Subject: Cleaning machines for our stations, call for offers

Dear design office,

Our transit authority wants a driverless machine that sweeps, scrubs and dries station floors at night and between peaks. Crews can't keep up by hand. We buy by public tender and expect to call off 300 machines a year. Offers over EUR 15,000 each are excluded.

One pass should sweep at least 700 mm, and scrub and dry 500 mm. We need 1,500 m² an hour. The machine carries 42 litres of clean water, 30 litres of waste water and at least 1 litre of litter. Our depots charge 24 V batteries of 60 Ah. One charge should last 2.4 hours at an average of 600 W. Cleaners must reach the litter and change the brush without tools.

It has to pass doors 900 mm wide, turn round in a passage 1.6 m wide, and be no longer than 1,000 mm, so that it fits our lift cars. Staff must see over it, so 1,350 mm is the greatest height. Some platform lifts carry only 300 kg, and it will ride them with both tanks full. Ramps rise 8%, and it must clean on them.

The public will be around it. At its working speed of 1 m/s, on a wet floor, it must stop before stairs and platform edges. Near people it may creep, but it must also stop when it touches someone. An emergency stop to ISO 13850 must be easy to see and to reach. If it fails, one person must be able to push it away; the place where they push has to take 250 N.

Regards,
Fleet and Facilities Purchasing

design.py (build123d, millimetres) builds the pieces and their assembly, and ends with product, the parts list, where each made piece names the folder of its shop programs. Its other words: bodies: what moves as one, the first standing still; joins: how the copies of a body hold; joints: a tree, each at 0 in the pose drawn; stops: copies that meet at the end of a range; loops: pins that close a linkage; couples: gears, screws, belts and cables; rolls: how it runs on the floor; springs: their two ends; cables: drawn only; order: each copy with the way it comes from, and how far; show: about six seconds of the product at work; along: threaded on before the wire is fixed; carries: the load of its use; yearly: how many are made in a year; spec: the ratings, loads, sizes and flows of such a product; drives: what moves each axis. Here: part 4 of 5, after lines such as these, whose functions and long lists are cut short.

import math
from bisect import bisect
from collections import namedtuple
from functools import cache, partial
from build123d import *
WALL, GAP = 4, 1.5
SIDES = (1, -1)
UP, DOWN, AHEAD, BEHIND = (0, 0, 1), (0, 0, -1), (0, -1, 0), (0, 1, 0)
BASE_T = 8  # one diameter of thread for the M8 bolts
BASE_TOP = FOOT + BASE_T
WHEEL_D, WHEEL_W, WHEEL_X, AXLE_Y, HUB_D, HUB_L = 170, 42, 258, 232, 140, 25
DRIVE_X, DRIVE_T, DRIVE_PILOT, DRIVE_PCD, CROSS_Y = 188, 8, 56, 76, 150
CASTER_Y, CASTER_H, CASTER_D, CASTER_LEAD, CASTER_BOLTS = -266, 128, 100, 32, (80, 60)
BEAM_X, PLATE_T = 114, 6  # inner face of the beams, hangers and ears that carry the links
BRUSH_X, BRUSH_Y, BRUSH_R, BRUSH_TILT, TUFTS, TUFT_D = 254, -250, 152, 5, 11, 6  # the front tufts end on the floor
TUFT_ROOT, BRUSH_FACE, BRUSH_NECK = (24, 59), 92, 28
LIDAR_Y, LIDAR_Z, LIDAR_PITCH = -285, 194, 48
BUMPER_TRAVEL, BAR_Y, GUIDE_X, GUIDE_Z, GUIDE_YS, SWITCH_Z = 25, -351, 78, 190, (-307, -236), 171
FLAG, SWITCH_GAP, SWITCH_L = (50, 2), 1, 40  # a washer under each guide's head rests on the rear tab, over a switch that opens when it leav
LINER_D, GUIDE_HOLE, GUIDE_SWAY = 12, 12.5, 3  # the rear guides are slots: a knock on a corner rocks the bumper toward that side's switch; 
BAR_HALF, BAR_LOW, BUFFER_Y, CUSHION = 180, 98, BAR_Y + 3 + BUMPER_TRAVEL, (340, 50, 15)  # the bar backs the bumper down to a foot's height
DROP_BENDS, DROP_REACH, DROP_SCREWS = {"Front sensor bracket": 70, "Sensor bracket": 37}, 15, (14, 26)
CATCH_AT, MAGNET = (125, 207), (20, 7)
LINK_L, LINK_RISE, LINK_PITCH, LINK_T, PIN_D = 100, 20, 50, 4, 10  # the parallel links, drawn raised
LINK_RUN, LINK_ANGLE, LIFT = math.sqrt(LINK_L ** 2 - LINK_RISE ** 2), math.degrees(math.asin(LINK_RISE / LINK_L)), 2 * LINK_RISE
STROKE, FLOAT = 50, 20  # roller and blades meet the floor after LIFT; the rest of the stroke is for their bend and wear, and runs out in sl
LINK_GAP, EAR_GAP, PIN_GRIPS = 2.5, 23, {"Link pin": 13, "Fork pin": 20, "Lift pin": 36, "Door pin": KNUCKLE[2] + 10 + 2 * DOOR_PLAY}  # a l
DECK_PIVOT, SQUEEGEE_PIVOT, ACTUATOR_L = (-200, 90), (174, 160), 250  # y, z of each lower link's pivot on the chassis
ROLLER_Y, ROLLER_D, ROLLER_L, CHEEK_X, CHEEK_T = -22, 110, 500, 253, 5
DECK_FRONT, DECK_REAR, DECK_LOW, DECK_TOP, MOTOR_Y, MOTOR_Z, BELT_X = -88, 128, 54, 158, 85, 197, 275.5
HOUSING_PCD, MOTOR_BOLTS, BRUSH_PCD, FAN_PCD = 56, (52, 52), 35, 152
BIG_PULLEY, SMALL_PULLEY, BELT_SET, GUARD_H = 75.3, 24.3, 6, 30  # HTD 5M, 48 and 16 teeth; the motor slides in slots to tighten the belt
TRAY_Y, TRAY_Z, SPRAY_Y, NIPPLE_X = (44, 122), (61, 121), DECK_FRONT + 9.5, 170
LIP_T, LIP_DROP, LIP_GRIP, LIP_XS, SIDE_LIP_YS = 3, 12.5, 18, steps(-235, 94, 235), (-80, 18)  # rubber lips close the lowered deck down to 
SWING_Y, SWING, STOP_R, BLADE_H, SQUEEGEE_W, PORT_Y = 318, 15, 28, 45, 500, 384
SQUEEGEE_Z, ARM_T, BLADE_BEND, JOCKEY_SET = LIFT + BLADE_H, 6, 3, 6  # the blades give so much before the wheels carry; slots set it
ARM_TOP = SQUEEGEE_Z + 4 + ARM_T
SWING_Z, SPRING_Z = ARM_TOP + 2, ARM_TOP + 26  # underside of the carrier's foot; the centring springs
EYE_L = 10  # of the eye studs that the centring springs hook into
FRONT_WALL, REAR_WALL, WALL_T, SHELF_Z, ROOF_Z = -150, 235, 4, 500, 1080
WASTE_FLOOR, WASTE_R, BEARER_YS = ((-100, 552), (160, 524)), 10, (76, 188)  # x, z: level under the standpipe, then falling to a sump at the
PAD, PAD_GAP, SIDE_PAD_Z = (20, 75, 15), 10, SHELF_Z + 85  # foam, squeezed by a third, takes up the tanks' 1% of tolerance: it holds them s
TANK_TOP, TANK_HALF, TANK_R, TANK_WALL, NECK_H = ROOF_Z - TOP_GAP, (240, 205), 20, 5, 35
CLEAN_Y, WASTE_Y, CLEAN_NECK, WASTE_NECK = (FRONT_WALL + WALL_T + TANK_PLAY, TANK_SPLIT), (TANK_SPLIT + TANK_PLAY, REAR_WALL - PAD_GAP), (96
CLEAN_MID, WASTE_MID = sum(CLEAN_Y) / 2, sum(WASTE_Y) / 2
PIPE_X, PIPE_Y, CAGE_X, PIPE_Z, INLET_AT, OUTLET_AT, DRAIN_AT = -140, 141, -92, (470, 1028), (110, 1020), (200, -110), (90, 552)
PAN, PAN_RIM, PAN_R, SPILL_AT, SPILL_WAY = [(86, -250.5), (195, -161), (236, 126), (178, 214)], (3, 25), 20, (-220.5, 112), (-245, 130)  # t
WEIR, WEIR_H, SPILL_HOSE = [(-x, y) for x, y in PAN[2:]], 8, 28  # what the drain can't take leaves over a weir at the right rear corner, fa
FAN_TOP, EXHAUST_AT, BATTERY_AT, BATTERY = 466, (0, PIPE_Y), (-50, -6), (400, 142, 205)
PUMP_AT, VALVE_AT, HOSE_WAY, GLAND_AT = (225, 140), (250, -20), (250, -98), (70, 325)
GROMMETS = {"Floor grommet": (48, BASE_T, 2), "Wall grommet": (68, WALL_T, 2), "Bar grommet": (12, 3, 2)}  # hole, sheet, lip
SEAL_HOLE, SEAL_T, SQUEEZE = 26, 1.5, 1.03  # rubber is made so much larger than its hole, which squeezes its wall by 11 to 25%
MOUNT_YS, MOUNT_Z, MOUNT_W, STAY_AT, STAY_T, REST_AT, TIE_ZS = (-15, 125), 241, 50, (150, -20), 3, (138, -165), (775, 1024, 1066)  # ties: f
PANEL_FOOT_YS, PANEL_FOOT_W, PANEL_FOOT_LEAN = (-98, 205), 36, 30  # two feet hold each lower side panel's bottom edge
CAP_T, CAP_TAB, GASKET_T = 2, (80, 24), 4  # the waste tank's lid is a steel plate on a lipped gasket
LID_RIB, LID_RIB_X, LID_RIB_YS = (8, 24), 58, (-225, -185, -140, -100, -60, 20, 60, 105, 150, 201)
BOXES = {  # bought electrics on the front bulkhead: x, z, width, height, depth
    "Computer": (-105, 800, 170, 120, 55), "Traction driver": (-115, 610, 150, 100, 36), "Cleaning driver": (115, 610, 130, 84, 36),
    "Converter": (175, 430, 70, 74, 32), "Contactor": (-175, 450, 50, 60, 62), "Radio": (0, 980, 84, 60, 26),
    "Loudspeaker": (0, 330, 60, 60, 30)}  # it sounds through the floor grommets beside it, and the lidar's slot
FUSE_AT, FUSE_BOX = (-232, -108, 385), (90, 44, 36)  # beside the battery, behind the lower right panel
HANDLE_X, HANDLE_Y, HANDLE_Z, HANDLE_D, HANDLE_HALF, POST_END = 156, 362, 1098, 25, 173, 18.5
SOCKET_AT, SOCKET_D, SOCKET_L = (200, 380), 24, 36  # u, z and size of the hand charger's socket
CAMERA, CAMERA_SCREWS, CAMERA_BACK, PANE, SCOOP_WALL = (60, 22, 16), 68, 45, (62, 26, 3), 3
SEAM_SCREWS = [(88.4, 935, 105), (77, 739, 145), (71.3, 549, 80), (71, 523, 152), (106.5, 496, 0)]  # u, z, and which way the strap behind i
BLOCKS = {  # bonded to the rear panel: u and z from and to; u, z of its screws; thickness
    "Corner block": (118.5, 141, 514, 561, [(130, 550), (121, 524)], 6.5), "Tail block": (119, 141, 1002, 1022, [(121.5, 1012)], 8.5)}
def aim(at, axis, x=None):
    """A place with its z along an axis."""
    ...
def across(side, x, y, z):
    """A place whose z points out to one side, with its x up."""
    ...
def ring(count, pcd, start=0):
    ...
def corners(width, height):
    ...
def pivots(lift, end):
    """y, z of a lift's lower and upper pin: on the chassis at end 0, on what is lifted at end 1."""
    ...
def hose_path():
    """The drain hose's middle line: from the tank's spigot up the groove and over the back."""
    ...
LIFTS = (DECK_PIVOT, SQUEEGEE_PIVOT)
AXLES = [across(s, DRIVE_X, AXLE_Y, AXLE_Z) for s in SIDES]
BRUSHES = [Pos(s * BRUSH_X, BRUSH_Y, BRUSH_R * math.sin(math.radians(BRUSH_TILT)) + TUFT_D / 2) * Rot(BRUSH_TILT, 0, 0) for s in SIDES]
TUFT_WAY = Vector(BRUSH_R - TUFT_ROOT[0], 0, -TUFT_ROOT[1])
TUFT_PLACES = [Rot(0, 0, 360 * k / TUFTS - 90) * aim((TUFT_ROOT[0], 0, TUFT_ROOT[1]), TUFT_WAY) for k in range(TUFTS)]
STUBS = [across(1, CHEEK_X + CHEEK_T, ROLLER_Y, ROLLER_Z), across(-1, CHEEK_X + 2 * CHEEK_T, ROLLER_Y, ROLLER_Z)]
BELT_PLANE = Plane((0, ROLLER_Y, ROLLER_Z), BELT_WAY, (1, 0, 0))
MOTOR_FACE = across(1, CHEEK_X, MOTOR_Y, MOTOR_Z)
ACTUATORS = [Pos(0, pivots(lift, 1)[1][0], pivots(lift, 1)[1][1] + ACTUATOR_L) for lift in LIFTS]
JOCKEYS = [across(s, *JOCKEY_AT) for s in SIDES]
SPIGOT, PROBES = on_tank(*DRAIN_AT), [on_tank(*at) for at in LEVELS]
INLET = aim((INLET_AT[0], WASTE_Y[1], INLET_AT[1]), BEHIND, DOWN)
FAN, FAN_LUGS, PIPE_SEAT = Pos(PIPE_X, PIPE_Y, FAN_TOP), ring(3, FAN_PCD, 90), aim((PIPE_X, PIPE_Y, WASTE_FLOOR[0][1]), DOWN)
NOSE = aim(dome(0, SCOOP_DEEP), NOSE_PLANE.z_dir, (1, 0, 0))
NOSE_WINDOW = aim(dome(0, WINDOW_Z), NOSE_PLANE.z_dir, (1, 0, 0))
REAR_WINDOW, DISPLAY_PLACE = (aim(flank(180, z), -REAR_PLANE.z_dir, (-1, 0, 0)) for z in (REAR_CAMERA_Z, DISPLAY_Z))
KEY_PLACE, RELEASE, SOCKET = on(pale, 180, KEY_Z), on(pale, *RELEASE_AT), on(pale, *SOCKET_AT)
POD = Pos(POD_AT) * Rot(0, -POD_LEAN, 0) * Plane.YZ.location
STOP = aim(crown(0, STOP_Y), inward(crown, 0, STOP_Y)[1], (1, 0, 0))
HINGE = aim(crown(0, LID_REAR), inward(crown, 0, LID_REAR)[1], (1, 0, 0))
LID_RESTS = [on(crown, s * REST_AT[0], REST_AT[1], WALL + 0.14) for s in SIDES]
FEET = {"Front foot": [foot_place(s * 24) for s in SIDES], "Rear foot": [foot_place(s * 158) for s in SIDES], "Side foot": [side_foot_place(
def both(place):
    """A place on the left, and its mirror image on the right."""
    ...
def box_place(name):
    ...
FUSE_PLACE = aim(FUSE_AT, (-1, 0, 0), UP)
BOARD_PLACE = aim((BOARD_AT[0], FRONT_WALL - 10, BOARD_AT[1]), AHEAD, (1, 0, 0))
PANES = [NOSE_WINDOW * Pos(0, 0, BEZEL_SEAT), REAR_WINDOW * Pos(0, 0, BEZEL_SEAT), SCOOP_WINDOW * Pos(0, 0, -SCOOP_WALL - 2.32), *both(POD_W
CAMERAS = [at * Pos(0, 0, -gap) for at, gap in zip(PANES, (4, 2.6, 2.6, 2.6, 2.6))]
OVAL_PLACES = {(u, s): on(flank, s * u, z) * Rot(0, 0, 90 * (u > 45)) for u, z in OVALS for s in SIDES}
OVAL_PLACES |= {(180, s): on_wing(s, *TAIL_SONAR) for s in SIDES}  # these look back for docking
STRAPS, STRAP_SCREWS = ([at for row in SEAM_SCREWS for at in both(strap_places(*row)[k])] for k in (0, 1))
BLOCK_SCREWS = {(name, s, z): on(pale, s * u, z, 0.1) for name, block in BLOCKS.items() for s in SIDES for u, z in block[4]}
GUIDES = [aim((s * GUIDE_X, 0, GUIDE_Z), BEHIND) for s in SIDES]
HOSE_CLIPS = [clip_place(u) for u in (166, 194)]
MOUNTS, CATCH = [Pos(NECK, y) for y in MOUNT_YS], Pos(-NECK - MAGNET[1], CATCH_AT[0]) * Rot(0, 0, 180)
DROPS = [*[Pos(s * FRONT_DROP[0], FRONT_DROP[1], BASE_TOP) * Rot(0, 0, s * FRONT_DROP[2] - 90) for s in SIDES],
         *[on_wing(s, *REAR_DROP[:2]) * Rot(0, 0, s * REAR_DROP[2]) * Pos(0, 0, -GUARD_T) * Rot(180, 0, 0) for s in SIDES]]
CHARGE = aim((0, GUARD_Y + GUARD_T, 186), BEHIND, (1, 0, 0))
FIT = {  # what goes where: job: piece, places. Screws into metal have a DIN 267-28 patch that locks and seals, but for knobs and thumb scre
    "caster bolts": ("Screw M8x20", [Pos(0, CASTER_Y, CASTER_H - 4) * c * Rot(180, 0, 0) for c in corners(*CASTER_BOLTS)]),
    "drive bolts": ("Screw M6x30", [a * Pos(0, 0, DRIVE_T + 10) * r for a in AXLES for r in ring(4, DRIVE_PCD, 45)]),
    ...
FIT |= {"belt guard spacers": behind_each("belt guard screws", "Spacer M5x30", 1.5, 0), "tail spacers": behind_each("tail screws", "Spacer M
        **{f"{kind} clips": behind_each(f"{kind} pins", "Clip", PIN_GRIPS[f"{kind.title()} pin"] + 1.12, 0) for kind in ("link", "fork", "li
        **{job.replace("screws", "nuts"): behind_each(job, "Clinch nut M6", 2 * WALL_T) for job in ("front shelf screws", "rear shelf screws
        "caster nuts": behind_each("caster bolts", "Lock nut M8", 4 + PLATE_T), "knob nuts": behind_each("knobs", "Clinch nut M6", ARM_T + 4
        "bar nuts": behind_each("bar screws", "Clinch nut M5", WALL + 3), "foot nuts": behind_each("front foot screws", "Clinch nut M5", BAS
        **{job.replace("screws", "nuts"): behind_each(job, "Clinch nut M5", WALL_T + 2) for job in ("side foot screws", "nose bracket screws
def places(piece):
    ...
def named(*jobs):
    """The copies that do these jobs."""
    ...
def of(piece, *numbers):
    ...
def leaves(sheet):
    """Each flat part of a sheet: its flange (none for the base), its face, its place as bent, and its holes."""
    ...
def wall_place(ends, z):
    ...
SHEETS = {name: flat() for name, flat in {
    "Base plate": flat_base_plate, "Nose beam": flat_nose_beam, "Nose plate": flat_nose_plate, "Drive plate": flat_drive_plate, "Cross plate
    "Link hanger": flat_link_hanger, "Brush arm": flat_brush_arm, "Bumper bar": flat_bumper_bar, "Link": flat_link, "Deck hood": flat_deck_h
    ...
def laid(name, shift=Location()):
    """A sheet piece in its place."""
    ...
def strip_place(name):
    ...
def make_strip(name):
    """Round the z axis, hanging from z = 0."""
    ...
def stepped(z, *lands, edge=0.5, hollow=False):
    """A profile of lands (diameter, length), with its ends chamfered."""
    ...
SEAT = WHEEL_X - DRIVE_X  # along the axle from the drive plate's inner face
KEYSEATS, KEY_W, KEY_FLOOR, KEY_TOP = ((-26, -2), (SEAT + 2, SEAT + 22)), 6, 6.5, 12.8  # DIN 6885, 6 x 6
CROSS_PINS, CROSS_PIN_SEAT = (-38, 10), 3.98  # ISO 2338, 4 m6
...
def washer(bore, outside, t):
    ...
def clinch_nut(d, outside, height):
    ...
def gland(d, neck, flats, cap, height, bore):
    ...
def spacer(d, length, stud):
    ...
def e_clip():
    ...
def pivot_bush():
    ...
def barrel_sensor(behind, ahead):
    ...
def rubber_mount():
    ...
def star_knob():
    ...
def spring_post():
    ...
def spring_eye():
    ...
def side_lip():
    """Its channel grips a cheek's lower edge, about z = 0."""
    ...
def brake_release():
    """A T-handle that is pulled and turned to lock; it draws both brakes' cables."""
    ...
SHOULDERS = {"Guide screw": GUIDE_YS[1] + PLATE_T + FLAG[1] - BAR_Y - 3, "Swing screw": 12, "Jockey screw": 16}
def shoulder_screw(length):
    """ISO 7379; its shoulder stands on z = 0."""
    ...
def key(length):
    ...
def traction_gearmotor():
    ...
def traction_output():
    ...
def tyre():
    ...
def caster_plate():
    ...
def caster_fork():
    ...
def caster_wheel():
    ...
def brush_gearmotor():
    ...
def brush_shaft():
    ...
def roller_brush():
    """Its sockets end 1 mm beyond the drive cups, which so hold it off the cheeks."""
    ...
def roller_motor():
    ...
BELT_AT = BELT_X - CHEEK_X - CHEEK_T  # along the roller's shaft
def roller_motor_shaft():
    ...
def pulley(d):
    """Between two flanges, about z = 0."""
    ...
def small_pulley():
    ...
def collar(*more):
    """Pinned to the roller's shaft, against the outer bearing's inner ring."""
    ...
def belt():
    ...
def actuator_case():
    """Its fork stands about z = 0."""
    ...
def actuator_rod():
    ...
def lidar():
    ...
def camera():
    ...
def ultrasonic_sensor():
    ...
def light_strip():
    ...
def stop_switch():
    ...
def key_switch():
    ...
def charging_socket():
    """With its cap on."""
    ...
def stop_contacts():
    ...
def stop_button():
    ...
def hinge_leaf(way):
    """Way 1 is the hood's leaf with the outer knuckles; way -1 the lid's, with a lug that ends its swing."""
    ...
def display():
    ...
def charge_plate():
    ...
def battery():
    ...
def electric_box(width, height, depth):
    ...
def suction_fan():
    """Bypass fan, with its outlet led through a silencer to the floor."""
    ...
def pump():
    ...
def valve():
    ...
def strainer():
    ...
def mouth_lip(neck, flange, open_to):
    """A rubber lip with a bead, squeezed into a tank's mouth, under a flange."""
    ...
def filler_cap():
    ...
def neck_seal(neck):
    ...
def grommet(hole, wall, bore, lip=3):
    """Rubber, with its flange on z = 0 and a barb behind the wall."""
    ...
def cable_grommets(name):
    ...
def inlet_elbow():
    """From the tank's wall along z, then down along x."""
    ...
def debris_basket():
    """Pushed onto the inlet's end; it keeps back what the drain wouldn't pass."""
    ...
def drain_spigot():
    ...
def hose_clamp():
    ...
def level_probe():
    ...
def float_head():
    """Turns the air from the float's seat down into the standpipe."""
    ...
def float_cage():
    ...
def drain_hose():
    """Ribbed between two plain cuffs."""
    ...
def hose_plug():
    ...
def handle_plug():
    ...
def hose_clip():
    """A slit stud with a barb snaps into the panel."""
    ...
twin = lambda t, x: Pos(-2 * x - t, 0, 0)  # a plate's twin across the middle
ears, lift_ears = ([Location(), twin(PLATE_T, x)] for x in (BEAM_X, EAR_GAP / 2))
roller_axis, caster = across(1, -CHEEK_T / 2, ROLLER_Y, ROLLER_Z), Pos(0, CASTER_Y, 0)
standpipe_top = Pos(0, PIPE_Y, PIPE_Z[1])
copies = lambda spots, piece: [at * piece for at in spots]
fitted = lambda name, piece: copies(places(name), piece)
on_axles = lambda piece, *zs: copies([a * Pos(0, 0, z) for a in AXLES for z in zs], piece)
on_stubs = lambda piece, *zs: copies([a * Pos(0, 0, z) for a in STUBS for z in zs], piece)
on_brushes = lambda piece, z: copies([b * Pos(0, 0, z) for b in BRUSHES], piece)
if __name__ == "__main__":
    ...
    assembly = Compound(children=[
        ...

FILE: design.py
        *on_axles(washer(20, 28.6, 14), 4, 44),  # Wheel bearing inner
        *on_axles(washer(28.7, 47, 14), 4, 44),  # Wheel bearing outer
        *on_axles(washer(26, 47, 7), 58.6),  # Lip seal
        *on_axles(unit(washer(19, 27, 1.2), less=[block(6, 3, 0, 2, 11)]), 2.78),  # Circlip
        *on_axles(key(24), sum(KEYSEATS[0]) / 2),  # Drive key
        *on_axles(key(20), sum(KEYSEATS[1]) / 2),  # Wheel key
        *on_axles(make_wheel_hub(), SEAT),  # Wheel hub
        *on_axles(tyre(), SEAT),  # Tyre
        *on_axles(washer(13, 30, 6), SEAT + HUB_L),  # Wheel washer
        *on_axles(nut(12, 18, 10.8, 3.6), SEAT + HUB_L + 6),  # Wheel nut
        *copies([at * Rot(0, 0, 90 - 90 * s) for at, s in zip(AXLES, SIDES)], traction_gearmotor()),  # Traction gearmotor
        *on_axles(traction_output(), 0),  # Traction output
        caster * caster_plate(),  # Caster plate-1
        caster * caster_fork(),  # Caster fork-1
        caster * Pos(0, -CASTER_LEAD, CASTER_D / 2) * CROSSWISE * caster_wheel(),  # Caster wheel-1
        *[laid("Brush arm", at) for at in (Location(), BRUSHES[1] * Rot(0, 0, 180) * BRUSHES[0].inverse())],  # Brush arm
        *on_brushes(brush_gearmotor(), BRUSH_FACE),  # Brush gearmotor
        *on_brushes(brush_shaft(), BRUSH_FACE),  # Brush shaft
        *on_brushes(make_brush_hub(), 0),  # Brush hub
        *copies([b * at for b in BRUSHES for at in TUFT_PLACES], unit(rod(TUFT_D - 0.2, 2, TUFT_WAY.length))),  # Tuft
        Pos(0, LIDAR_Y, LIDAR_Z) * lidar(),  # Lidar-1
        laid("Bumper bar"),  # Bumper bar-1
        make_bumper(),  # Bumper-1
        light_strip(),  # Light strip-1
        *copies([g * Pos(0, 0, BAR_Y + 3) for g in GUIDES], shoulder_screw(SHOULDERS["Guide screw"])),  # Guide screw
        *copies([g * Pos(0, 0, BAR_Y + 3) for g in GUIDES], washer(PIN_D, LINER_D, SHOULDERS["Guide screw"] - FLAG[1])),  # Guide liner
        *copies([g * Pos(0, 0, GUIDE_YS[1] + PLATE_T) for g in GUIDES], washer(PIN_D + 0.5, *FLAG)),  # Switch flag
        aim((0, BAR_Y, BAR_LOW + CUSHION[1] / 2), AHEAD, (1, 0, 0)) * unit(block(*CUSHION[:2], 0, CUSHION[2])),  # Bumper cushion-1
        *[laid("Front sensor bracket", at) for at in DROPS[:2]],  # Front sensor bracket
        *[laid("Sensor bracket", at) for at in DROPS[2:]],  # Sensor bracket
        *copies([g * Pos(0, 0, BAR_Y + 3) for g in GUIDES], make_spring("Bumper spring")),  # Bumper spring
        *[laid("Link", Pos(0, y, z) * Rot(LINK_ANGLE, 0, 0)) for lift in LIFTS for y, z in pivots(lift, 0)],  # Link
        *copies(ACTUATORS, actuator_case()),  # Actuator
        *copies([at * Pos(0, 0, -ACTUATOR_L) for at in ACTUATORS], actuator_rod()),  # Actuator rod
        laid("Deck hood"),  # Deck hood-1
        laid("Drive cheek"),  # Drive cheek-1
        laid("Idler cheek"),  # Idler cheek-1
        laid("Idler plate"),  # Idler plate-1
        *[laid("Deck ear", at) for at in ears],  # Deck ear
        *[laid("Deck lift ear", at) for at in lift_ears],  # Deck lift ear
        laid("Debris ramp"),  # Debris ramp-1
        laid("Ramp lip"),  # Ramp lip-1
        laid("Lip band"),  # Lip band-1
        *copies([Pos(x, sum(SIDE_LIP_YS) / 2, DECK_LOW) for x in (CHEEK_X + CHEEK_T / 2, -CHEEK_X - 1.5 * CHEEK_T)], side_lip()),  # Side lip
        Pos(0, SPRAY_Y, DECK_TOP - 2 - SPRAY_BAR[0] / 2) * make_spray_bar(),  # Spray bar-1
        Pos(NIPPLE_X, SPRAY_Y, DECK_TOP) * make_tube(*TUBES["Water nipple"]),  # Water nipple-1
        laid("Debris tray"),  # Debris tray-1
        laid("Belt guard"),  # Belt guard-1
        *on_stubs(make_roller_housing(), 0),  # Roller housing
        *on_stubs(make_roller_shaft(), 0),  # Roller shaft
        *on_stubs(washer(12, 17.1, 8), -22, -3),  # Roller bearing inner
        *on_stubs(washer(17.2, 28, 8), -22, -3),  # Roller bearing outer
        *on_stubs(make_drive_cup(), 0),  # Drive cup
        *copies([at * Pos(0, -12, z) * LENGTHWISE for at in STUBS for z in CROSS_PINS], lathe_body(stepped(0, (4, 24), edge=0.4))),  # Cross pin
        STUBS[0] * collar(Pos(0, 0, BELT_AT) * pulley(BIG_PULLEY)),  # Large pulley-1
        STUBS[1] * collar(),  # Shaft collar-1
        roller_axis * roller_brush(),  # Roller-1
        MOTOR_FACE * roller_motor(),  # Roller motor-1
        MOTOR_FACE * roller_motor_shaft(),  # Roller motor shaft-1
        MOTOR_FACE * Pos(0, 0, BELT_X - CHEEK_X) * small_pulley(),  # Small pulley-1
        BELT_PLANE.location * Pos(0, 0, BELT_X) * belt(),  # Belt-1
        laid("Carrier"),  # Carrier-1
        *[laid("Carrier ear", at) for at in ears],  # Carrier ear
        *[laid("Carrier lift ear", at) for at in lift_ears],  # Carrier lift ear
        laid("Swing arm"),  # Swing arm-1
        Pos(0, SWING_Y, ARM_TOP - ARM_T) * washer(PIN_D + 0.04, 12, ARM_T),  # Swing bush-1
        *copies([Pos(0, SWING_Y, z) for z in (ARM_TOP - ARM_T - 1.5, ARM_TOP)], washer(PIN_D + 0.1, 36, 1.5)),  # Thrust washer
        Pos(0, SWING_Y, SWING_Z - SHOULDERS["Swing screw"]) * washer(PIN_D + 0.5, 30, 2.5),  # Swing washer-1
        *copies([at * Pos(0, 0, EYE_L) for at in places("Spring eye")], make_spring("Centring spring")),  # Centring spring
        laid("Squeegee plate"),  # Squeegee plate-1
        Pos(0, PORT_Y, SQUEEGEE_Z + 4) * make_tube(*TUBES["Hose port"]),  # Hose port-1
        strip_place("Front wall") * make_strip("Front wall"),  # Front wall-1
        strip_place("Front blade") * make_strip("Front blade"),  # Front blade-1
        strip_place("Front band") * make_strip("Front band"),  # Front band-1
        strip_place("Rear wall") * make_strip("Rear wall"),  # Rear wall-1
        strip_place("Rear blade") * make_strip("Rear blade"),  # Rear blade-1
        strip_place("Rear band") * make_strip("Rear band"),  # Rear band-1
        *copies([at * Pos(0, 0, 1.85) for at in JOCKEYS], lathe_body(stepped(0, (40, 15.5), edge=2), [(PIN_D + 0.1, 0), (PIN_D + 0.1, 15.5)])),  # Squeegee wheel
        laid("Front bulkhead"),  # Front bulkhead-1
        laid("Rear bulkhead"),  # Rear bulkhead-1
        laid("Tank shelf"),  # Tank shelf-1
        laid("Roof"),  # Roof-1
        *[laid("Tank bearer", Pos(0, y)) for y in BEARER_YS],  # Tank bearer
        Pos(0, 0, ROOF_Z + WALL_T + PAN_RIM[1] / 2) * make_pan_rim(),  # Pan rim-1
        laid("Spill weir", wall_place(WEIR, ROOF_Z + WALL_T)),  # Spill weir-1
        aim((*SPILL_AT, ROOF_Z), DOWN) * make_tube(*TUBES["Drain nipple"]),  # Drain nipple-1
        Pos(0, CLEAN_MID, ROOF_Z) * neck_seal(CLEAN_NECK),  # Filler seal-1
        Pos(0, WASTE_MID, ROOF_Z) * neck_seal(WASTE_NECK),  # Hatch seal-1
        laid("Nose bracket"),  # Nose bracket-1
        laid("Tail guard"),  # Tail guard-1
        CHARGE * charge_plate(),  # Charge plate-1
        Pos(*BATTERY_AT, BASE_TOP) * battery(),  # Battery-1
        box_place("Computer") * electric_box(*BOXES["Computer"][2:]),  # Computer-1
        box_place("Traction driver") * electric_box(*BOXES["Traction driver"][2:]),  # Traction driver-1
        box_place("Cleaning driver") * electric_box(*BOXES["Cleaning driver"][2:]),  # Cleaning driver-1
        box_place("Converter") * electric_box(*BOXES["Converter"][2:]),  # Converter-1
        box_place("Contactor") * electric_box(*BOXES["Contactor"][2:]),  # Contactor-1
        laid("Fuse bracket"),  # Fuse bracket-1
        FUSE_PLACE * electric_box(*FUSE_BOX),  # Fuse box-1
        laid("Drip shield"),  # Drip shield-1
        box_place("Radio") * electric_box(*BOXES["Radio"][2:]),  # Radio-1
        box_place("Loudspeaker") * electric_box(*BOXES["Loudspeaker"][2:]),  # Loudspeaker-1
        BOARD_PLACE * make_controller_board(),  # Controller board-1
        FAN * suction_fan(),  # Suction fan-1
        Pos(*PUMP_AT, BASE_TOP) * pump(),  # Pump-1
        Pos(*VALVE_AT, BASE_TOP) * valve(),  # Water valve-1
        make_tank(False),  # Clean tank-1
        make_tank(True),  # Waste tank-1
        Pos(0, CLEAN_MID, TANK_TOP + NECK_H) * filler_cap(),  # Filler cap-1
        laid("Waste cap"),  # Waste cap-1
        Pos(0, WASTE_MID, TANK_TOP + NECK_H) * mouth_lip(WASTE_NECK, GASKET_T, GASKET_T),  # Cap gasket-1
        *copies([at * Pos(0, 0, SEAL_T) for at in PROBES], level_probe()),  # Level probe
        Pos(*OUTLET_AT, SHELF_Z - SEAL_T) * strainer(),  # Strainer-1
        *copies([PIPE_SEAT, FAN * Pos(0, 0, 16)], grommet(48, TANK_WALL, 40 / SQUEEZE)),  # Grommet
        Pos(PIPE_X, PIPE_Y, PIPE_Z[0]) * make_tube(*TUBES["Standpipe"]),  # Standpipe-1
        standpipe_top * float_head(),  # Float head-1
        standpipe_top * Pos(CAGE_X, 0) * float_cage(),  # Float cage-1
        standpipe_top * Pos(CAGE_X, 0, -90) * unit(Solid.make_sphere(18)),  # Float ball-1
        INLET * inlet_elbow(),  # Inlet elbow-1
        INLET * debris_basket(),  # Debris basket-1
        SPIGOT * drain_spigot(),  # Drain spigot-1
        drain_hose(),  # Drain hose-1
        SPIGOT * Pos(0, 0, 5.5) * hose_clamp(),  # Hose clamp-1
        hose_path().location_at(1) * hose_plug(),  # Hose plug-1
        *copies(HOSE_CLIPS, hose_clip()),  # Hose clip
        make_front_shell(),  # Front shell-1
        make_rear_panel(),  # Rear panel-1
        make_side_panel(1, True),  # Upper left panel-1
        make_side_panel(-1, True),  # Upper right panel-1
        make_side_panel(1, False),  # Lower left panel-1
        make_side_panel(-1, False),  # Lower right panel-1
        *[laid("Strap", at) for at in STRAPS],  # Strap
        make_block("Corner block", 1),  # Left corner block-1
        make_block("Corner block", -1),  # Right corner block-1
        make_block("Tail block", 1),  # Left tail block-1
        make_block("Tail block", -1),  # Right tail block-1
        *[laid("Front foot", at) for at in FEET["Front foot"]],  # Front foot
        *[laid("Rear foot", at) for at in FEET["Rear foot"]],  # Rear foot
        *[laid("Side foot", at) for at in FEET["Side foot"]],  # Side foot
        *[laid("Panel foot", Pos(0, PANEL_FOOT_YS[0]) * Rot(0, 0, turn) * Pos(0, -PANEL_FOOT_YS[0])) for turn in (0, 180)],  # Panel foot
        laid("Left arch foot"),  # Left arch foot-1
        laid("Right arch foot"),  # Right arch foot-1
        laid("Rear stay"),  # Rear stay-1
        *copies(OVAL_PLACES.values(), make_oval_housing()),  # Oval housing
        *copies(OVAL_PLACES.values(), ultrasonic_sensor()),  # Ultrasonic sensor
        DISPLAY_PLACE * display(),  # Display-1
        KEY_PLACE * key_switch(),  # Key switch-1
        KEY_PLACE * aim((0, 0, -WALL - 0.1), DOWN) * nut(16, 24, 8),  # Key switch nut-1
        RELEASE * brake_release(),  # Brake release-1
        RELEASE * aim((0, 0, -WALL - 0.1), DOWN) * nut(16, 24, 8),  # Brake release nut-1
        SOCKET * charging_socket(),  # Charging socket-1
        SOCKET * aim((0, 0, -WALL - 0.3), DOWN) * nut(SOCKET_D, 36, 12),  # Charging socket nut-1
        make_hood(),  # Hood-1
        NOSE * make_nose_scoop(),  # Nose scoop-1
        *[laid("Hood stay", Pos(0, STAY_AT[1]) * Rot(0, 0, turn) * Pos(0, -STAY_AT[1])) for turn in (0, 180)],  # Hood stay
        POD * make_pod(1),  # Left pod-1
        both(POD)[1] * make_pod(-1),  # Right pod-1
        *copies([NOSE_WINDOW, REAR_WINDOW], make_camera_bezel()),  # Camera bezel
        *copies(PANES, make_pane()),  # Pane
        laid("Left pod bracket"),  # Left pod bracket-1
        laid("Right pod bracket"),  # Right pod bracket-1
        *copies(CAMERAS, camera()),  # Camera
        *[laid("Lid rest", at) for at in LID_RESTS],  # Lid rest
        make_lid(),  # Lid-1
        *[laid("Lid rib", at) for at in (Location(), twin(LID_RIB[0], LID_RIB_X))],  # Lid rib
        HINGE * hinge_leaf(1),  # Hinge fixed leaf-1
        HINGE * hinge_leaf(-1),  # Hinge moving leaf-1
        laid("Hinge bracket"),  # Hinge bracket-1
        laid("Lid bracket"),  # Lid bracket-1
        STOP * stop_switch(),  # Stop switch-1
        STOP * stop_contacts(),  # Stop contacts-1
        STOP * stop_button(),  # Stop button-1
        *copies([aim((s * HANDLE_X, REAR_WALL + WALL_T, HANDLE_Z), BEHIND, (1, 0, 0)) for s in SIDES], make_handle_post()),  # Handle post
        across(1, -HANDLE_HALF, HANDLE_Y, HANDLE_Z) * make_handle_bar(),  # Handle bar-1
        make_skirt(1),  # Left skirt-1
        make_skirt(-1),  # Right skirt-1
        *[laid("Skirt bracket", at) for at in MOUNTS],  # Skirt bracket
        laid("Door bracket"),  # Door bracket-1
        laid("Catch bracket", CATCH),  # Catch bracket-1
        *fitted("Door magnet", unit(rod(MAGNET[0], 0, MAGNET[1]), rod(4, -BASE_T, 0))),  # Door magnet
        *cable_grommets("Floor grommet"),  # Floor grommet
        *cable_grommets("Wall grommet"),  # Wall grommet
        *cable_grommets("Bar grommet"),  # Bar grommet
        *fitted("Tank seal", grommet(SEAL_HOLE, TANK_WALL, 20 / SQUEEZE, SEAL_T)),  # Tank seal
        *fitted("Handle plug", handle_plug()),  # Handle plug
        *fitted("Tank pad", unit(block(*PAD[:2], 0, PAD[2]))),  # Tank pad
        *fitted("Gland M16", gland(16, 15.2, 19, 21.2, 25, 9.2)),  # Gland M16

        *fitted("Gland M12", gland(12, 11.9, 15, 16.7, 22, 4.2)),  # Gland M12
        *fitted("Nut M8", nut(8, 13, 6.8)),  # Nut M8
        *fitted("Lock nut M8", nut(8, 13, 6.8, 2.4)),  # Lock nut M8
        *fitted("Thin nut M8", nut(8, 13, 4)),  # Thin nut M8
        *fitted("Thin nut M10x1", nut(10, 16, 5)),  # Thin nut M10x1
        *fitted("Clinch nut M5", clinch_nut(5, 8.7, 2)),  # Clinch nut M5
        *fitted("Clinch nut M6", clinch_nut(6, 11, 4)),  # Clinch nut M6
        *fitted("Washer M8", washer(8.4, 16, 1.6)),  # Washer M8
        *fitted("Swing screw", shoulder_screw(SHOULDERS["Swing screw"])),  # Swing screw
        *fitted("Jockey screw", shoulder_screw(SHOULDERS["Jockey screw"])),  # Jockey screw
        *fitted("Link pin", make_link_pin()),  # Link pin
        *fitted("Fork pin", make_fork_pin()),  # Fork pin
        *fitted("Lift pin", make_lift_pin()),  # Lift pin
        *fitted("Door pin", make_door_pin()),  # Door pin
        *fitted("Clip", e_clip()),  # Clip
        *fitted("Pivot bush", pivot_bush()),  # Pivot bush
        *fitted("Proximity switch", barrel_sensor(PLATE_T - SWITCH_GAP, SWITCH_L)),  # Proximity switch
        *fitted("Drop sensor", barrel_sensor(20, 10)),  # Drop sensor
        *fitted("Rubber mount", rubber_mount()),  # Rubber mount
        *fitted("Star knob", star_knob()),  # Star knob
        *fitted("Spring post", spring_post()),  # Spring post
        *fitted("Spring eye", spring_eye()),  # Spring eye
        *fitted("Thumb screw", unit(rod(5, -10, 0), rod(10, 0, 6), rod(20, 6, 11))),  # Thumb screw
        *fitted("Screw M8x160", screw(8, 160)),  # Screw M8x160
        *fitted("Screw M8x20", screw(8, 20)),  # Screw M8x20
        *fitted("Screw M8x12", screw(8, 12)),  # Screw M8x12
        *fitted("Screw M6x30", screw(6, 30)),  # Screw M6x30
        *fitted("Screw M6x12", screw(6, 12)),  # Screw M6x12
        *fitted("Screw M6x10", screw(6, 10)),  # Screw M6x10
        *fitted("Screw M6x8", screw(6, 8)),  # Screw M6x8
        *fitted("Brush screw", unit(rod(5, -16, 0), rod(10, 0, 8), rod(20, 8, 13))),  # Brush screw
        *fitted("Screw M5x12", screw(5, 12)),  # Screw M5x12
        *fitted("Screw M4x10", screw(4, 10)),  # Screw M4x10
        *fitted("Button screw M6x10", button_screw(6, 10)),  # Button screw M6x10
        *fitted("Button screw M5x12", button_screw(5, 12)),  # Button screw M5x12
        *fitted("Button screw M5x10", button_screw(5, 10)),  # Button screw M5x10
        *fitted("Button screw M5x8", button_screw(5, 8)),  # Button screw M5x8
        *fitted("Button screw M4x10", button_screw(4, 10)),  # Button screw M4x10
        *fitted("Button screw M4x8", button_screw(4, 8)),  # Button screw M4x8
        *fitted("Button screw M4x6", button_screw(4, 6)),  # Button screw M4x6
        *fitted("Flat screw M4x10", flat_screw(10)),  # Flat screw M4x10
        *fitted("Flat screw M4x12", flat_screw(12)),  # Flat screw M4x12
        *fitted("Pan screw M3x6", pan_screw(3, 6)),  # Pan screw M3x6
        *fitted("Tapping screw 2.9", pan_screw(2.9, 9.5)),  # Tapping screw 2.9
        *fitted("Set screw M5x10", screw(5, 10, (5, 0), key=2.5)),  # Set screw M5x10
        *fitted("Set screw M4x5", screw(4, 5, (4, 0), key=2)),  # Set screw M4x5
        *fitted("Insert M4", lathe_body([(5, -6), (5, 0)], [(4, -6), (4, 0)])),  # Insert M4
        *fitted("Spacer M3x10", spacer(3, 10, 4)),  # Spacer M3x10
        *fitted("Spacer M4x60", spacer(4, 60, 6)),  # Spacer M4x60
        *fitted("Spacer M5x30", spacer(5, 30, 6)),  # Spacer M5x30
    ])


# ======== The product
GREY, PALE, DARK, BLACK, STAINLESS, ZINC = "#6b7074 paint", "#dcdcd8 paint", "#565b5f paint", "black paint", "stainless steel", "zinc steel"
SIDE_NAMES = ("Left", "Right")
MADE = {  # material, finish: pieces
    ("mild steel S235", BLACK): ["Base plate", "Nose beam", "Nose plate", "Nose rib", "Drive plate", "Cross plate", "Link hanger", "Brush arm", "Bumper bar", "Link", "Carrier", "Carrier ear",
                                 "Carrier lift ear", "Front bulkhead", "Rear bulkhead", "Tank shelf", "Tank bearer", "Roof", "Pan rim", "Spill weir", "Drain nipple", "Skirt bracket",
                                 "Slot wall", "Door knuckle", "Door bracket", "Catch bracket", "Fuse bracket", "Drip shield", "Panel foot", "Left arch foot", "Right arch foot"],
    ("mild steel S235", DARK): ["Tail guard"],
    ("stainless steel 304", STAINLESS): ["Deck hood", "Drive cheek", "Idler cheek", "Idler plate", "Deck ear", "Deck lift ear", "Debris ramp", "Belt guard", "Debris tray", "Spray bar", "Water nipple",
                                         "Swing arm", "Squeegee plate", "Hose port", "Hinge bracket", "Lid bracket", "Strap", "Hood stay", "Lid rest", "Front foot", "Rear foot",
                                         "Side foot", "Rear stay", *DROP_BENDS, "Nose bracket", "Left pod bracket", "Right pod bracket", "Lip band", "Waste cap",
                                         "Front wall", "Rear wall", "Front band", "Rear band", "Bumper spring", "Centring spring"],
    ("stainless steel 303", STAINLESS): ["Roller shaft", *PIN_GRIPS],
    ("steel C45", ZINC): ["Axle"],
    ("aluminium 6061-T6", "aluminium"): ["Axle housing", "Roller housing", "Drive cup", "Handle post", "Handle bar"],
    ("aluminium 6061-T6", BLACK): ["Wheel hub"],
    ("rubber NR", "#8a3324 rubber"): ["Front blade", "Rear blade", "Ramp lip"],
    ("HDPE", "#e6e6dc plastic"): ["Clean tank", "Waste tank"],
    ("PVC", "grey plastic"): ["Standpipe"],
    ("acrylic", "black clear"): ["Pane"],  # dark to the eye, clear to the cameras' infrared
    ("FR4", "green plastic"): ["Controller board"],
    ("ABS", GREY): ["Hood", "Lid", "Nose scoop", "Left pod", "Right pod"],
    ("ABS", PALE): ["Front shell", "Rear panel", "Upper left panel", "Upper right panel", "Lower left panel", "Lower right panel"],
    ("ABS", DARK): ["Bumper", "Left skirt", "Right skirt"],
    ("ABS", "#dcdcd8 plastic"): ["Oval housing"],
    ("ABS", "black plastic"): ["Camera bezel", "Lid rib"],
    ("PA6", "black plastic"): ["Brush hub"],
    ("PA12", "black plastic"): [f"{side} {name.lower()}" for side in SIDE_NAMES for name in BLOCKS]}


def thread(male, d, z0, z1, at=Location(), pitch=None):
    pitch = pitch or {3: 0.5, 4: 0.7, 5: 0.8, 6: 1, 8: 1.25, 12: 1.75}[d]
    return {"male": male, "d": d, "pitch": pitch, "from": tuple((at * Pos(0, 0, z0)).position), "to": tuple((at * Pos(0, 0, z1)).position)}


def item(name, grams, finish="black plastic", *threads, **more):
    return {"bought": name, "grams": grams, "finish": finish, **({"threads": list(threads)} if threads else {}), **more}


def spacer_item(d, length, stud):
    return item(f"hexagon spacer M{d}x{length}, male-female", 0.07 * d * length, ZINC, thread(False, d, 0, -min(2.4 * d, length - 2)), thread(True, d, -length, -length - stud))


TRACTION = "brushless gear motor 24 V 200 W 30:1, 1024-line encoder, spring brake with release lever and monitor contact"
BRUSH_DRIVE, ROLLER_DRIVE = "gear motor 24 V 30 W 30:1, sealed shaft", "brushless motor 24 V 250 W 2400 rpm, Hall sensors, IP65"
ACTUATOR, CASTER = "linear actuator 24 V 500 N, stroke 50, self-locking, end switches, IP65", "swivel castor 100 x 32, polyurethane, 150 kg"
LID_HINGE, STOP_UNIT = "torque hinge 110 mm, 4 N m, with a stop at 100 degrees", "emergency stop switch 22 mm, mushroom 40"
STANDARD = {"Screw": "ISO4762", "Button screw": "ISO7380", "Flat screw": "ISO10642", "Pan screw": "ISO7045", "Set screw": "ISO4026",
            "Nut": "ISO4032", "Thin nut": "ISO4035", "Lock nut": "ISO7040", "Clinch nut": "CLINCH", "Washer": "ISO7089"}
BOUGHT = {
    **{name: {"bought": f"{STANDARD[kind]} {size}", "finish": STAINLESS} for name, _ in FIT.values() for kind, _, size in [name.rpartition(" ")] if kind in STANDARD},
    **{name: {"bought": standard} for name, standard in {
        "Tapping screw 2.9": "TAPPING 2.9x9.5", "Insert M4": "INSERT M4x6", "Clip": "DIN6799 8", "Cross pin": "ISO2338 4x24",
        "Wheel nut": "ISO7040 M12", "Key switch nut": "ISO4035 M16x1", "Brake release nut": "ISO4035 M16x1", "Charging socket nut": "ISO4035 M24x1.5",
        "Gland M16": "GLAND M16", "Gland M12": "GLAND M12", "Wheel bearing inner": "BEARING 6204", "Wheel bearing outer": "BEARING 6204",
        "Roller bearing inner": "BEARING 6001", "Roller bearing outer": "BEARING 6001"}.items()},  # all bearings are sealed, 2RS, and the roller's stainless
    "Spacer M3x10": spacer_item(3, 10, 4), "Spacer M4x60": spacer_item(4, 60, 6), "Spacer M5x30": spacer_item(5, 30, 6),
    "Button screw M6x10": {"bought": "ISO7380 M6x10", "finish": "blackened steel"},
    **{name: item(f"shoulder screw ISO 7379 10 x {length}, M8", 16 + 0.62 * length, STAINLESS, thread(True, 8, 0, -13)) for name, length in SHOULDERS.items()},
    **{name: item(f"open cable grommet for a {hole} mm hole", hole / 6, "black rubber", material="rubber EPDM") for name, (hole, *_) in GROMMETS.items()},
    "Tank seal": item("top-hat seal 20 x 26", 4, "black rubber", material="rubber EPDM"), "Handle plug": item("ribbed tube plug 25 x 2", 4, "black rubber", material="TPE"),
    "Tank pad": item("self-adhesive EPDM foam strip 20 x 75 x 15", 3.5, "black rubber", material="foam"),
    **{name: item(f"self-adhesive EPDM foam strip 15 x 20, {length} long, laid in a ring", length / 22, "black rubber", material="foam") for name, length in (("Filler seal", 390), ("Hatch seal", 715))},
    "Bumper cushion": item("self-adhesive EPDM foam pad 340 x 50 x 15", 36, "black rubber", material="foam"), "Side lip": item("push-on lip seal for a 5 mm edge, 98 long", 8, "black rubber", material="rubber EPDM"),
    "Wheel washer": item("heavy washer DIN 7349 13 x 30 x 6", 27, ZINC), "Swing washer": item("large washer ISO 7093 10.5 x 30 x 2.5", 12, STAINLESS),
    "Swing bush": item("polymer bush 10 x 12 x 6", 1, "#d8cf9a plastic"), "Thrust washer": item("polymer thrust washer 10 x 36 x 1.5", 2, "#d8cf9a plastic"),
    "Lip seal": item("shaft seal 26 x 47 x 7", 14, "black rubber", material="rubber NBR"),
    "Circlip": item("circlip DIN 471 20 x 1.2", 2, "blackened steel", material="spring steel"),
    "Drive key": item("parallel key DIN 6885 6 x 6 x 24", 6, "steel"), "Wheel key": item("parallel key DIN 6885 6 x 6 x 20", 5, "steel"),
    "Tyre": item("polyurethane tyre 170 x 42 for bonding, grooved inside", 380, "black rubber", material="TPU"),
    "Traction gearmotor": item(TRACTION, 5400, BLACK, *[thread(False, 6, 0, -16, r) for r in ring(4, DRIVE_PCD, 45)]), "Traction output": item(TRACTION, 170, "steel"),
    "Caster plate": item(CASTER, 520, ZINC), "Caster fork": item(CASTER, 520, BLACK), "Caster wheel": item(CASTER, 380, "black rubber"),
    "Brush gearmotor": item(BRUSH_DRIVE, 700, BLACK, *[thread(False, 4, 0, 9, r) for r in ring(4, BRUSH_PCD, 45)]),
    "Brush shaft": item(BRUSH_DRIVE, 30, "steel", thread(False, 5, 56 - BRUSH_FACE, -22)),
    "Tuft": item("nylon bristle tuft 6 x 140", 3, material="PA6"),
    "Roller": item("roller brush 110 x 500, nylon, with hexagon sockets", 1900, "#27384f plastic"),
    "Roller motor": item(ROLLER_DRIVE, 2700, BLACK, *[thread(False, 5, 0, -9, c) for c in corners(*MOTOR_BOLTS)]), "Roller motor shaft": item(ROLLER_DRIVE, 28, "steel"),
    "Large pulley": item("timing pulley HTD 5M, 48 teeth", 170, "aluminium"), "Small pulley": item("timing pulley HTD 5M, 16 teeth", 22, "aluminium", thread(False, 4, 5, 10, Pos(0, 0, -10) * CROSSWISE)),
    "Belt": item("timing belt HTD 460-5M-9", 18, "black rubber", material="rubber CR"), "Shaft collar": item("shaft collar 12 x 26, pinned", 28, STAINLESS),
    "Actuator": item(ACTUATOR, 1050, "aluminium"), "Actuator rod": item(ACTUATOR, 200, "chrome"),
    "Pivot bush": item("flanged polymer bush 10 x 12 x 4", 1, "#d8cf9a plastic"), "Squeegee wheel": item("polyurethane wheel 40 x 15.5, bore 10", 20, "grey plastic"),
    "Star knob": item("star knob 32, M6 x 15", 18, "black plastic", thread(True, 6, 0, -15)), "Thumb screw": item("knurled thumb screw M5 x 10", 16, STAINLESS, thread(True, 5, 0, -10)),
    "Brush screw": item("knurled thumb screw M5 x 16", 18, STAINLESS, thread(True, 5, 0, -16)),
    "Spring post": item("spring anchor post M5 x 33", 7, STAINLESS, thread(True, 5, 0, -6)), "Guide liner": item("PTFE tube 10 x 12 x 118", 9, "white plastic", material="PTFE"),
    "Spring eye": item("spring anchor with an eye, M5 x 10", 3, STAINLESS, thread(True, 5, 0, -PLATE_T)),
    "Brake release": item("twist-lock T-handle with two Bowden cables, M16", 190, "black plastic", thread(True, 16, -2, -18, pitch=1)),
    "Proximity switch": item("flush inductive switch M12, 2 mm, closed while it sees metal, 24 V 0.2 W", 30, STAINLESS, thread(True, 12, 0, SWITCH_GAP - PLATE_T, pitch=1)),
    "Switch flag": item("mudguard washer 10.5 x 50 x 2", 29, ZINC), "Door magnet": item("pot magnet 20 x 7 with an M4 stud, 60 N", 17, ZINC, thread(True, 4, 0, -BASE_T)),
    "Key switch": item("key switch 16 mm, 24 V 1 A", 30, "chrome", thread(True, 16, -2, -18, pitch=1)),
    "Drop sensor": item("time-of-flight laser sensor M12, 1.5 m, settable switching distance, closed while it sees the floor, 24 V 0.5 W", 30, STAINLESS, thread(True, 12, 0, -20, pitch=1)),
    "Lidar": item("planar lidar 12 V 3 W, Ethernet", 260), "Camera": item("depth camera 5 V 2 W, USB 3", 70, "black plastic", *[thread(False, 3, -CAMERA[2], 6 - CAMERA[2], Pos(s * CAMERA_BACK / 2, 0)) for s in SIDES]),
    "Ultrasonic sensor": item("ultrasonic sensor 5 V 0.1 W", 20, "#dcdcd8 plastic", thread(True, 10, -2, -14, pitch=1)),
    "Light strip": item("LED strip 24 V 8 W behind a diffuser", 35, "#eeeeee plastic", material="PC"),
    "Stop switch": item(STOP_UNIT, 10, "black plastic", thread(True, 22, -2, -14, pitch=1)),
    "Stop contacts": item("contact block 24 V 6 A, two NC, on a ring nut", 40, "black plastic", thread(False, 22, -WALL - 0.3, -16, pitch=1)), "Stop button": item(STOP_UNIT, 12, "#d8201e plastic"),
    "Hinge fixed leaf": item(LID_HINGE, 110, GREY), "Hinge moving leaf": item(LID_HINGE, 90, GREY),
    "Display": item("touch display 7 inch, 5 V 4 W, USB", 480), "Charge plate": item("charging contacts 30 V 60 A", 260),
    "Charging socket": item("charging socket M24, 30 V 60 A, with a cap", 70, "black plastic", thread(True, SOCKET_D, -2, -20, pitch=1.5)),
    "Battery": item("LiFePO4 battery 24 V 60 Ah, with protection board, thermistors, key input and two fused, switched charge ports", 17000, "#2d4f8a paint"),
    "Computer": item("navigation computer 12 V 30 W, with inertial unit", 1400, "aluminium"), "Radio": item("Wi-Fi and 4G router 12 V 3 W", 180),
    "Loudspeaker": item("enclosed loudspeaker 5 V 2 W, USB, splash-proof", 110),
    "Traction driver": item("dual motor driver 24 V 2 x 20 A, brake outputs, forward and reverse enable inputs, CAN", 700, "aluminium"),
    "Cleaning driver": item("six-channel motor driver 24 V 60 A, CAN", 600, "aluminium"),
    "Converter": item("converter 24 V to 12 V 5 A, with a fused 24 V outlet", 280, "aluminium"), "Contactor": item("contactor 24 V 100 A, with mirror contact", 420), "Fuse box": item("fuse box 100 A and 10 A, with a splash-proof cover", 200),
    "Suction fan": item("bypass fan 24 V 300 W, brushless, with silencer", 3000), "Rubber mount": item("rubber mount 15 x 30, M4", 12, "black rubber", thread(False, 4, 0, 8), thread(True, 4, 30, 34)),
    "Pump": item("diaphragm pump 24 V 15 W", 750), "Water valve": item("solenoid valve 24 V 5 W, normally closed", 220), "Strainer": item("shut-off cock with strainer, 20 mm push-in stem", 140),
    "Filler cap": item("vented tank plug 76", 70, "#2d6fc0 rubber", material="rubber EPDM"), "Cap gasket": item("self-adhesive lipped hatch seal 15 x 16, 580 long, laid in a ring", 85, "black rubber", material="rubber EPDM"),
    "Level probe": item("side-entry reed float switch, 20 mm push-in stem", 30, "white plastic", material="PP"), "Grommet": item("pipe grommet 40 x 48", 14, "black rubber", material="rubber EPDM"),
    "Float head": item("float seat with return bend, for 40 mm pipe", 70, "grey plastic", material="PVC"),
    "Float cage": item("float cage 44 x 108", 60, STAINLESS), "Float ball": item("hollow float ball 36", 6, "white plastic", material="PP", rattles=True),
    "Inlet elbow": item("push-in tank elbow for 38 mm hose", 60, "black rubber", material="rubber EPDM"),
    "Debris basket": item("push-on strainer basket 64 x 92", 35, "grey plastic", material="PP"), "Drain spigot": item("spin-weld tank spigot for 24 mm hose", 12, material="HDPE"),
    "Drain hose": item("ribbed drain hose 32 x 1100", 260, "black rubber", material="TPE"), "Hose plug": item("hose plug 24", 12, "black rubber", material="rubber EPDM"),
    "Hose clip": item("snap-in hose clip 32", 5, material="PA6"), "Hose clamp": item("worm-drive hose clamp 20-32 x 9", 16, STAINLESS)}
PIECES = {name: {"folder": name.lower().replace(" ", "_"), "material": material, "finish": finish} for (material, finish), names in MADE.items() for name in names}
for name, sheet in SHEETS.items():
    taps = [thread(False, bore.d, 0, sheet.t, place * Pos(x, y), None if bore.how == "tap" else bore.how) for _, _, place, holes in leaves(sheet) for x, y, bore in holes if bore.how in ("tap", 1, 1.5)]
    PIECES[name].update({"threads": taps} if taps else {})


def all_of(piece, count):
    return of(piece, *range(1, count + 1))


def side_parts(k, *pieces):
    """The left (1) or right (2) copies of these pieces."""
    return [f"{piece}-{k}" for piece in pieces]


def pair(piece, k):
    return of(piece, 2 * k - 1, 2 * k)


def tufts(k):
    return all_of("Tuft", 2 * TUFTS)[(k - 1) * TUFTS:k * TUFTS]


def lift_parts(job, lift, end=None):
    """A lift's pins, clips or bushes: lower left, lower right, upper left, upper right at each end."""
    parts = named(job)[8 * lift:8 * lift + 8]
    return parts if end is None else parts[4 * end:4 * end + 4]


def link_parts(lift, upper):
    return [f"Link-{2 * lift + upper + 1}", *[lift_parts("link bushes", lift, end)[2 * upper + side] for end in (0, 1) for side in (0, 1)]]


def lifted_pins(lift):
    return [*lift_parts("link pins", lift, 1), *lift_parts("link clips", lift, 1), *named("lift pins", "lift clips")[lift::2]]


DECK_WELDS = ["Drive cheek-1", "Idler cheek-1", *all_of("Deck ear", 2), *all_of("Deck lift ear", 2), "Spray bar-1", "Water nipple-1"]
CARRIER_WELDS = [*all_of("Carrier ear", 2), *all_of("Carrier lift ear", 2)]
SQUEEGEE_WELDS = ["Front wall-1", "Rear wall-1", "Hose port-1"]
BODIES = {
    "frame": ["Base plate-1"],
    **{f"{side} wheel": [*side_parts(k, "Axle", "Wheel hub", "Tyre", "Drive key", "Wheel key", "Circlip", "Wheel washer", "Wheel nut", "Traction output"), *pair("Wheel bearing inner", k)] for k, side in ((1, "left"), (2, "right"))},
    **{f"{side} brush": [*side_parts(k, "Brush shaft", "Brush hub"), named("hub screws")[k - 1], named("hub set screws")[k - 1], *tufts(k)] for k, side in ((1, "left"), (2, "right"))},
    "caster fork": ["Caster fork-1"], "caster wheel": ["Caster wheel-1"],
    "bumper": ["Bumper-1", "Bumper bar-1", "Light strip-1", *all_of("Guide screw", 2), *all_of("Guide liner", 2), *all_of("Switch flag", 2), "Bumper cushion-1",
               *named("bar screws", "bar nuts", "bar grommet", "guide nuts")],
    "side door": ["Right skirt-1", "Door bracket-1", "Catch bracket-1", *named("door pins", "door clips")],
    **{f"{name} {level} link": link_parts(lift, upper) for lift, name in enumerate(("deck", "squeegee")) for upper, level in enumerate(("lower", "upper"))},
    **{f"{name} {part}": [f"{piece}-{lift + 1}"] for lift, name in enumerate(("deck", "squeegee")) for part, piece in (("actuator", "Actuator"), ("rod", "Actuator rod"))},
    "deck": ["Deck hood-1", *DECK_WELDS, "Debris ramp-1", "Idler plate-1", "Debris tray-1", "Belt guard-1", "Roller motor-1", "Belt-1", *all_of("Roller housing", 2), *all_of("Roller bearing outer", 4), *lifted_pins(0),
             "Ramp lip-1", "Lip band-1", *all_of("Side lip", 2), *named("lip screws", "idler screws", "motor screws", "housing screws", "belt guard screws", "belt guard spacers", "tray screw")],
    "roller": ["Roller-1", "Large pulley-1", "Shaft collar-1", *all_of("Roller shaft", 2), *all_of("Drive cup", 2), *all_of("Cross pin", 4), *all_of("Roller bearing inner", 4)],
    "roller rotor": ["Roller motor shaft-1", "Small pulley-1", *named("pulley set screw")],
    "carrier": ["Carrier-1", *CARRIER_WELDS, *lifted_pins(1), *named("swing screw", "swing nut", "spring eyes"), "Swing washer-1", *all_of("Centring spring", 2)],
    "squeegee": ["Swing arm-1", "Squeegee plate-1", *SQUEEGEE_WELDS, "Front blade-1", "Rear blade-1", "Front band-1", "Rear band-1",
                 "Swing bush-1", *all_of("Thrust washer", 2), *named("stop screw", "band screws", "knobs", "knob nuts", "posts", "jockey screws", "jockey washers", "jockey nuts")],
    "left jockey": ["Squeegee wheel-1"], "right jockey": ["Squeegee wheel-2"],
    "lid": ["Lid-1", *all_of("Lid rib", 2), "Hinge moving leaf-1", "Stop switch-1", "Stop button-1", "Stop contacts-1", "Lid bracket-1", *named("hinge screws")[1::2]]}


def joined(how, host, *parts):
    return [[part, host, how] for part in parts]


INSERT_HOSTS = [f"{SIDE_NAMES[side < 0]} {name.lower()}-1" for name, side, _ in BLOCK_SCREWS]
BLOCK_NAMES = list(dict.fromkeys(INSERT_HOSTS))
UPPERS, LOWERS = ([f"{kind} {side} panel-1" for side in ("left", "right")] for kind in ("Upper", "Lower"))
STRAP_HOSTS = [host for *_, turn in SEAM_SCREWS for host in (["Front shell-1"] * 2 if turn else UPPERS)]
PANEL_FEET = [[f"Panel foot-{k}", f"{side} arch foot-1"] for k, side in enumerate(SIDE_NAMES, 1)]
OVAL_HOSTS = ["Front shell-1"] * 4 + UPPERS + ["Tail guard-1"] * 2
CAMERA_HOSTS = ["Camera bezel-1", "Camera bezel-2", "Nose scoop-1", "Left pod-1", "Right pod-1"]
JOINS = [
    # MIG welds on the chassis and carrier, TIG on the stainless deck and squeegee; the cheeks close the spray bar's ends
    # The squeegee's walls are stitched, so that they stay straight, and sealed between the stitches
    *joined("weld", "Base plate-1", *all_of("Nose beam", 2), *all_of("Drive plate", 2), *all_of("Link hanger", 2), "Cross plate-1", *all_of("Slot wall", 2), "Door knuckle-1"),
    *joined("weld", "Nose plate-1", *all_of("Nose beam", 2), *all_of("Nose rib", 2)),
    *joined("weld", "Cross plate-1", *all_of("Drive plate", 2), *all_of("Link hanger", 2)), *joined("weld", "Deck hood-1", *DECK_WELDS),
    *[j for part in ("Debris ramp-1", "Spray bar-1") for j in joined("weld", part, "Drive cheek-1", "Idler cheek-1")],
    *joined("weld", "Carrier-1", *CARRIER_WELDS), *joined("weld", "Squeegee plate-1", *SQUEEGEE_WELDS),
    *joined("weld", "Tank shelf-1", *all_of("Tank bearer", 2)), *joined("weld", "Roof-1", "Pan rim-1", "Spill weir-1", "Drain nipple-1", *named("handle nuts")),
    *[[f"{side} pod bracket-1", f"Hood stay-{k}", "weld"] for k, side in enumerate(SIDE_NAMES, 1)],
    *joined("weld", "Waste tank-1", "Drain spigot-1"),  # spin-welded
    *[j for k in (1, 2) for j in (
        *joined("press", f"Axle housing-{k}", *pair("Wheel bearing outer", k), f"Lip seal-{k}"), *joined("press", f"Axle-{k}", *pair("Wheel bearing inner", k), f"Drive key-{k}", f"Wheel key-{k}"),
        *joined("snap", f"Axle-{k}", f"Circlip-{k}"), *joined("glue", f"Wheel hub-{k}", f"Tyre-{k}"), *joined("glue", f"Brush hub-{k}", *tufts(k)), *joined("press", f"Roller housing-{k}", *pair("Roller bearing outer", k)),
        *joined("press", f"Roller shaft-{k}", *pair("Roller bearing inner", k), *pair("Cross pin", k)), *joined("glue", LOWERS[k - 1], *PANEL_FEET[k - 1]))],
    *joined("glue", "Left skirt-1", *all_of("Skirt bracket", 2)), *joined("glue", "Right skirt-1", "Door bracket-1", "Catch bracket-1"), *joined("press", "Door knuckle-1", *named("door bushes")),
    ["Side lip-1", "Drive cheek-1", "clamp"], ["Side lip-2", "Idler plate-1", "clamp"],
    *[j for lift in (0, 1) for upper in (0, 1) for j in joined("press", *link_parts(lift, upper))], *joined("press", "Swing arm-1", "Swing bush-1"),
    *joined("press", "Tank shelf-1", *named("front shelf nuts", "rear shelf nuts")), *joined("press", "Front bulkhead-1", *named("roof nuts")), *joined("press", "Bumper bar-1", *named("bar nuts")),
    *joined("press", "Squeegee plate-1", *named("knob nuts")), *joined("press", "Nose bracket-1", *named("nose bracket nuts")),
    *[[nut, f"{foot}-{k}", "press"] for foot, job in (("Front foot", "foot nuts"), ("Side foot", "side foot nuts")) for k, nut in enumerate(named(job), 1)],
    # Grommets, seals, caps, plugs and hose cuffs are pushed home by hand, and hold by their squeeze and a barb or bead
    *joined("press", "Base plate-1", *named("floor grommets")), *joined("press", "Front bulkhead-1", *named("wall grommets")), ["Bumper bar-1", "Bar grommet-1", "press"],
    *[[seal, fitting, "press"] for seal, fitting in zip(named("tank seals"), ("Level probe-1", "Strainer-1", "Level probe-2"))], *joined("press", "Handle bar-1", *named("handle plugs")),
    *joined("press", "Clean tank-1", "Filler cap-1", *of("Tank seal", 1, 2)), *joined("press", "Waste tank-1", "Cap gasket-1", "Tank seal-3", "Grommet-1", "Inlet elbow-1"),
    *joined("press", "Standpipe-1", *all_of("Grommet", 2)), ["Grommet-2", "Suction fan-1", "press"], ["Debris basket-1", "Inlet elbow-1", "press"],
    *joined("glue", "Float head-1", "Standpipe-1", "Float cage-1"), *joined("press", "Drain hose-1", "Drain spigot-1", "Hose plug-1"),
    *joined("snap", "Rear panel-1", *all_of("Hose clip", 2)), *joined("clamp", "Drain hose-1", *all_of("Hose clip", 2), "Hose clamp-1"),
    *[[insert, host, "press"] for insert, host in zip(named("panel inserts"), INSERT_HOSTS)],  # knurled, and melted in
    # Methacrylate adhesive on the covers; panes, light strip and display sit on sealing tape, which is cut for a change
    *[[f"Strap-{k}", host, "glue"] for k, host in enumerate(STRAP_HOSTS, 1)], *[[f"Oval housing-{k}", host, "glue"] for k, host in enumerate(OVAL_HOSTS, 1)],
    *joined("glue", "Front shell-1", *all_of("Front foot", 2), *all_of("Side foot", 2)), *joined("glue", "Rear panel-1", *BLOCK_NAMES, *all_of("Rear foot", 2), "Rear stay-1", "Display-1", "Camera bezel-2"),
    *joined("glue", "Hood-1", "Nose scoop-1", "Left pod-1", "Right pod-1", "Camera bezel-1", *all_of("Hood stay", 2), *all_of("Lid rest", 2)),
    *joined("glue", "Lid-1", "Lid bracket-1", *all_of("Lid rib", 2)), *joined("glue", "Lid bracket-1", *all_of("Lid rib", 2)), ["Cap gasket-1", "Waste cap-1", "glue"],
    *[[f"Pane-{k}", host, "glue"] for k, host in enumerate(CAMERA_HOSTS, 1)], ["Light strip-1", "Bumper-1", "glue"], ["Bumper cushion-1", "Bumper bar-1", "glue"],
    *joined("glue", "Roof-1", "Filler seal-1", "Hatch seal-1"), *joined("glue", "Rear bulkhead-1", *named("wall pads")), *joined("glue", "Tank shelf-1", *named("side pads"))]


def hinge(name, on, moves, at, axis=(1, 0, 0), **more):
    return {"name": name, "type": "hinge", "on": on, "moves": moves, "at": tuple(at), "axis": tuple(axis), **more}


def lift_joints(lift, name, load):
    """Two parallel links, and an actuator that takes the load in line with the upper link's far pins."""
    (lower, upper), far, top = pivots(LIFTS[lift], 0), pivots(LIFTS[lift], 1)[0], ACTUATORS[lift].position
    return [hinge(f"{name} actuator pin", "frame", f"{name} actuator", top),
            {"name": f"{name} lift", "type": "slide", "on": f"{name} actuator", "moves": f"{name} rod", "at": tuple(top), "axis": DOWN, "range": [0, STROKE]},
            hinge(f"{name} lower pivot", "frame", f"{name} lower link", (0, *lower)), hinge(f"{name} upper pivot", "frame", f"{name} upper link", (0, *upper)),
            hinge(f"{name} level", f"{name} lower link", load, (0, *far))]
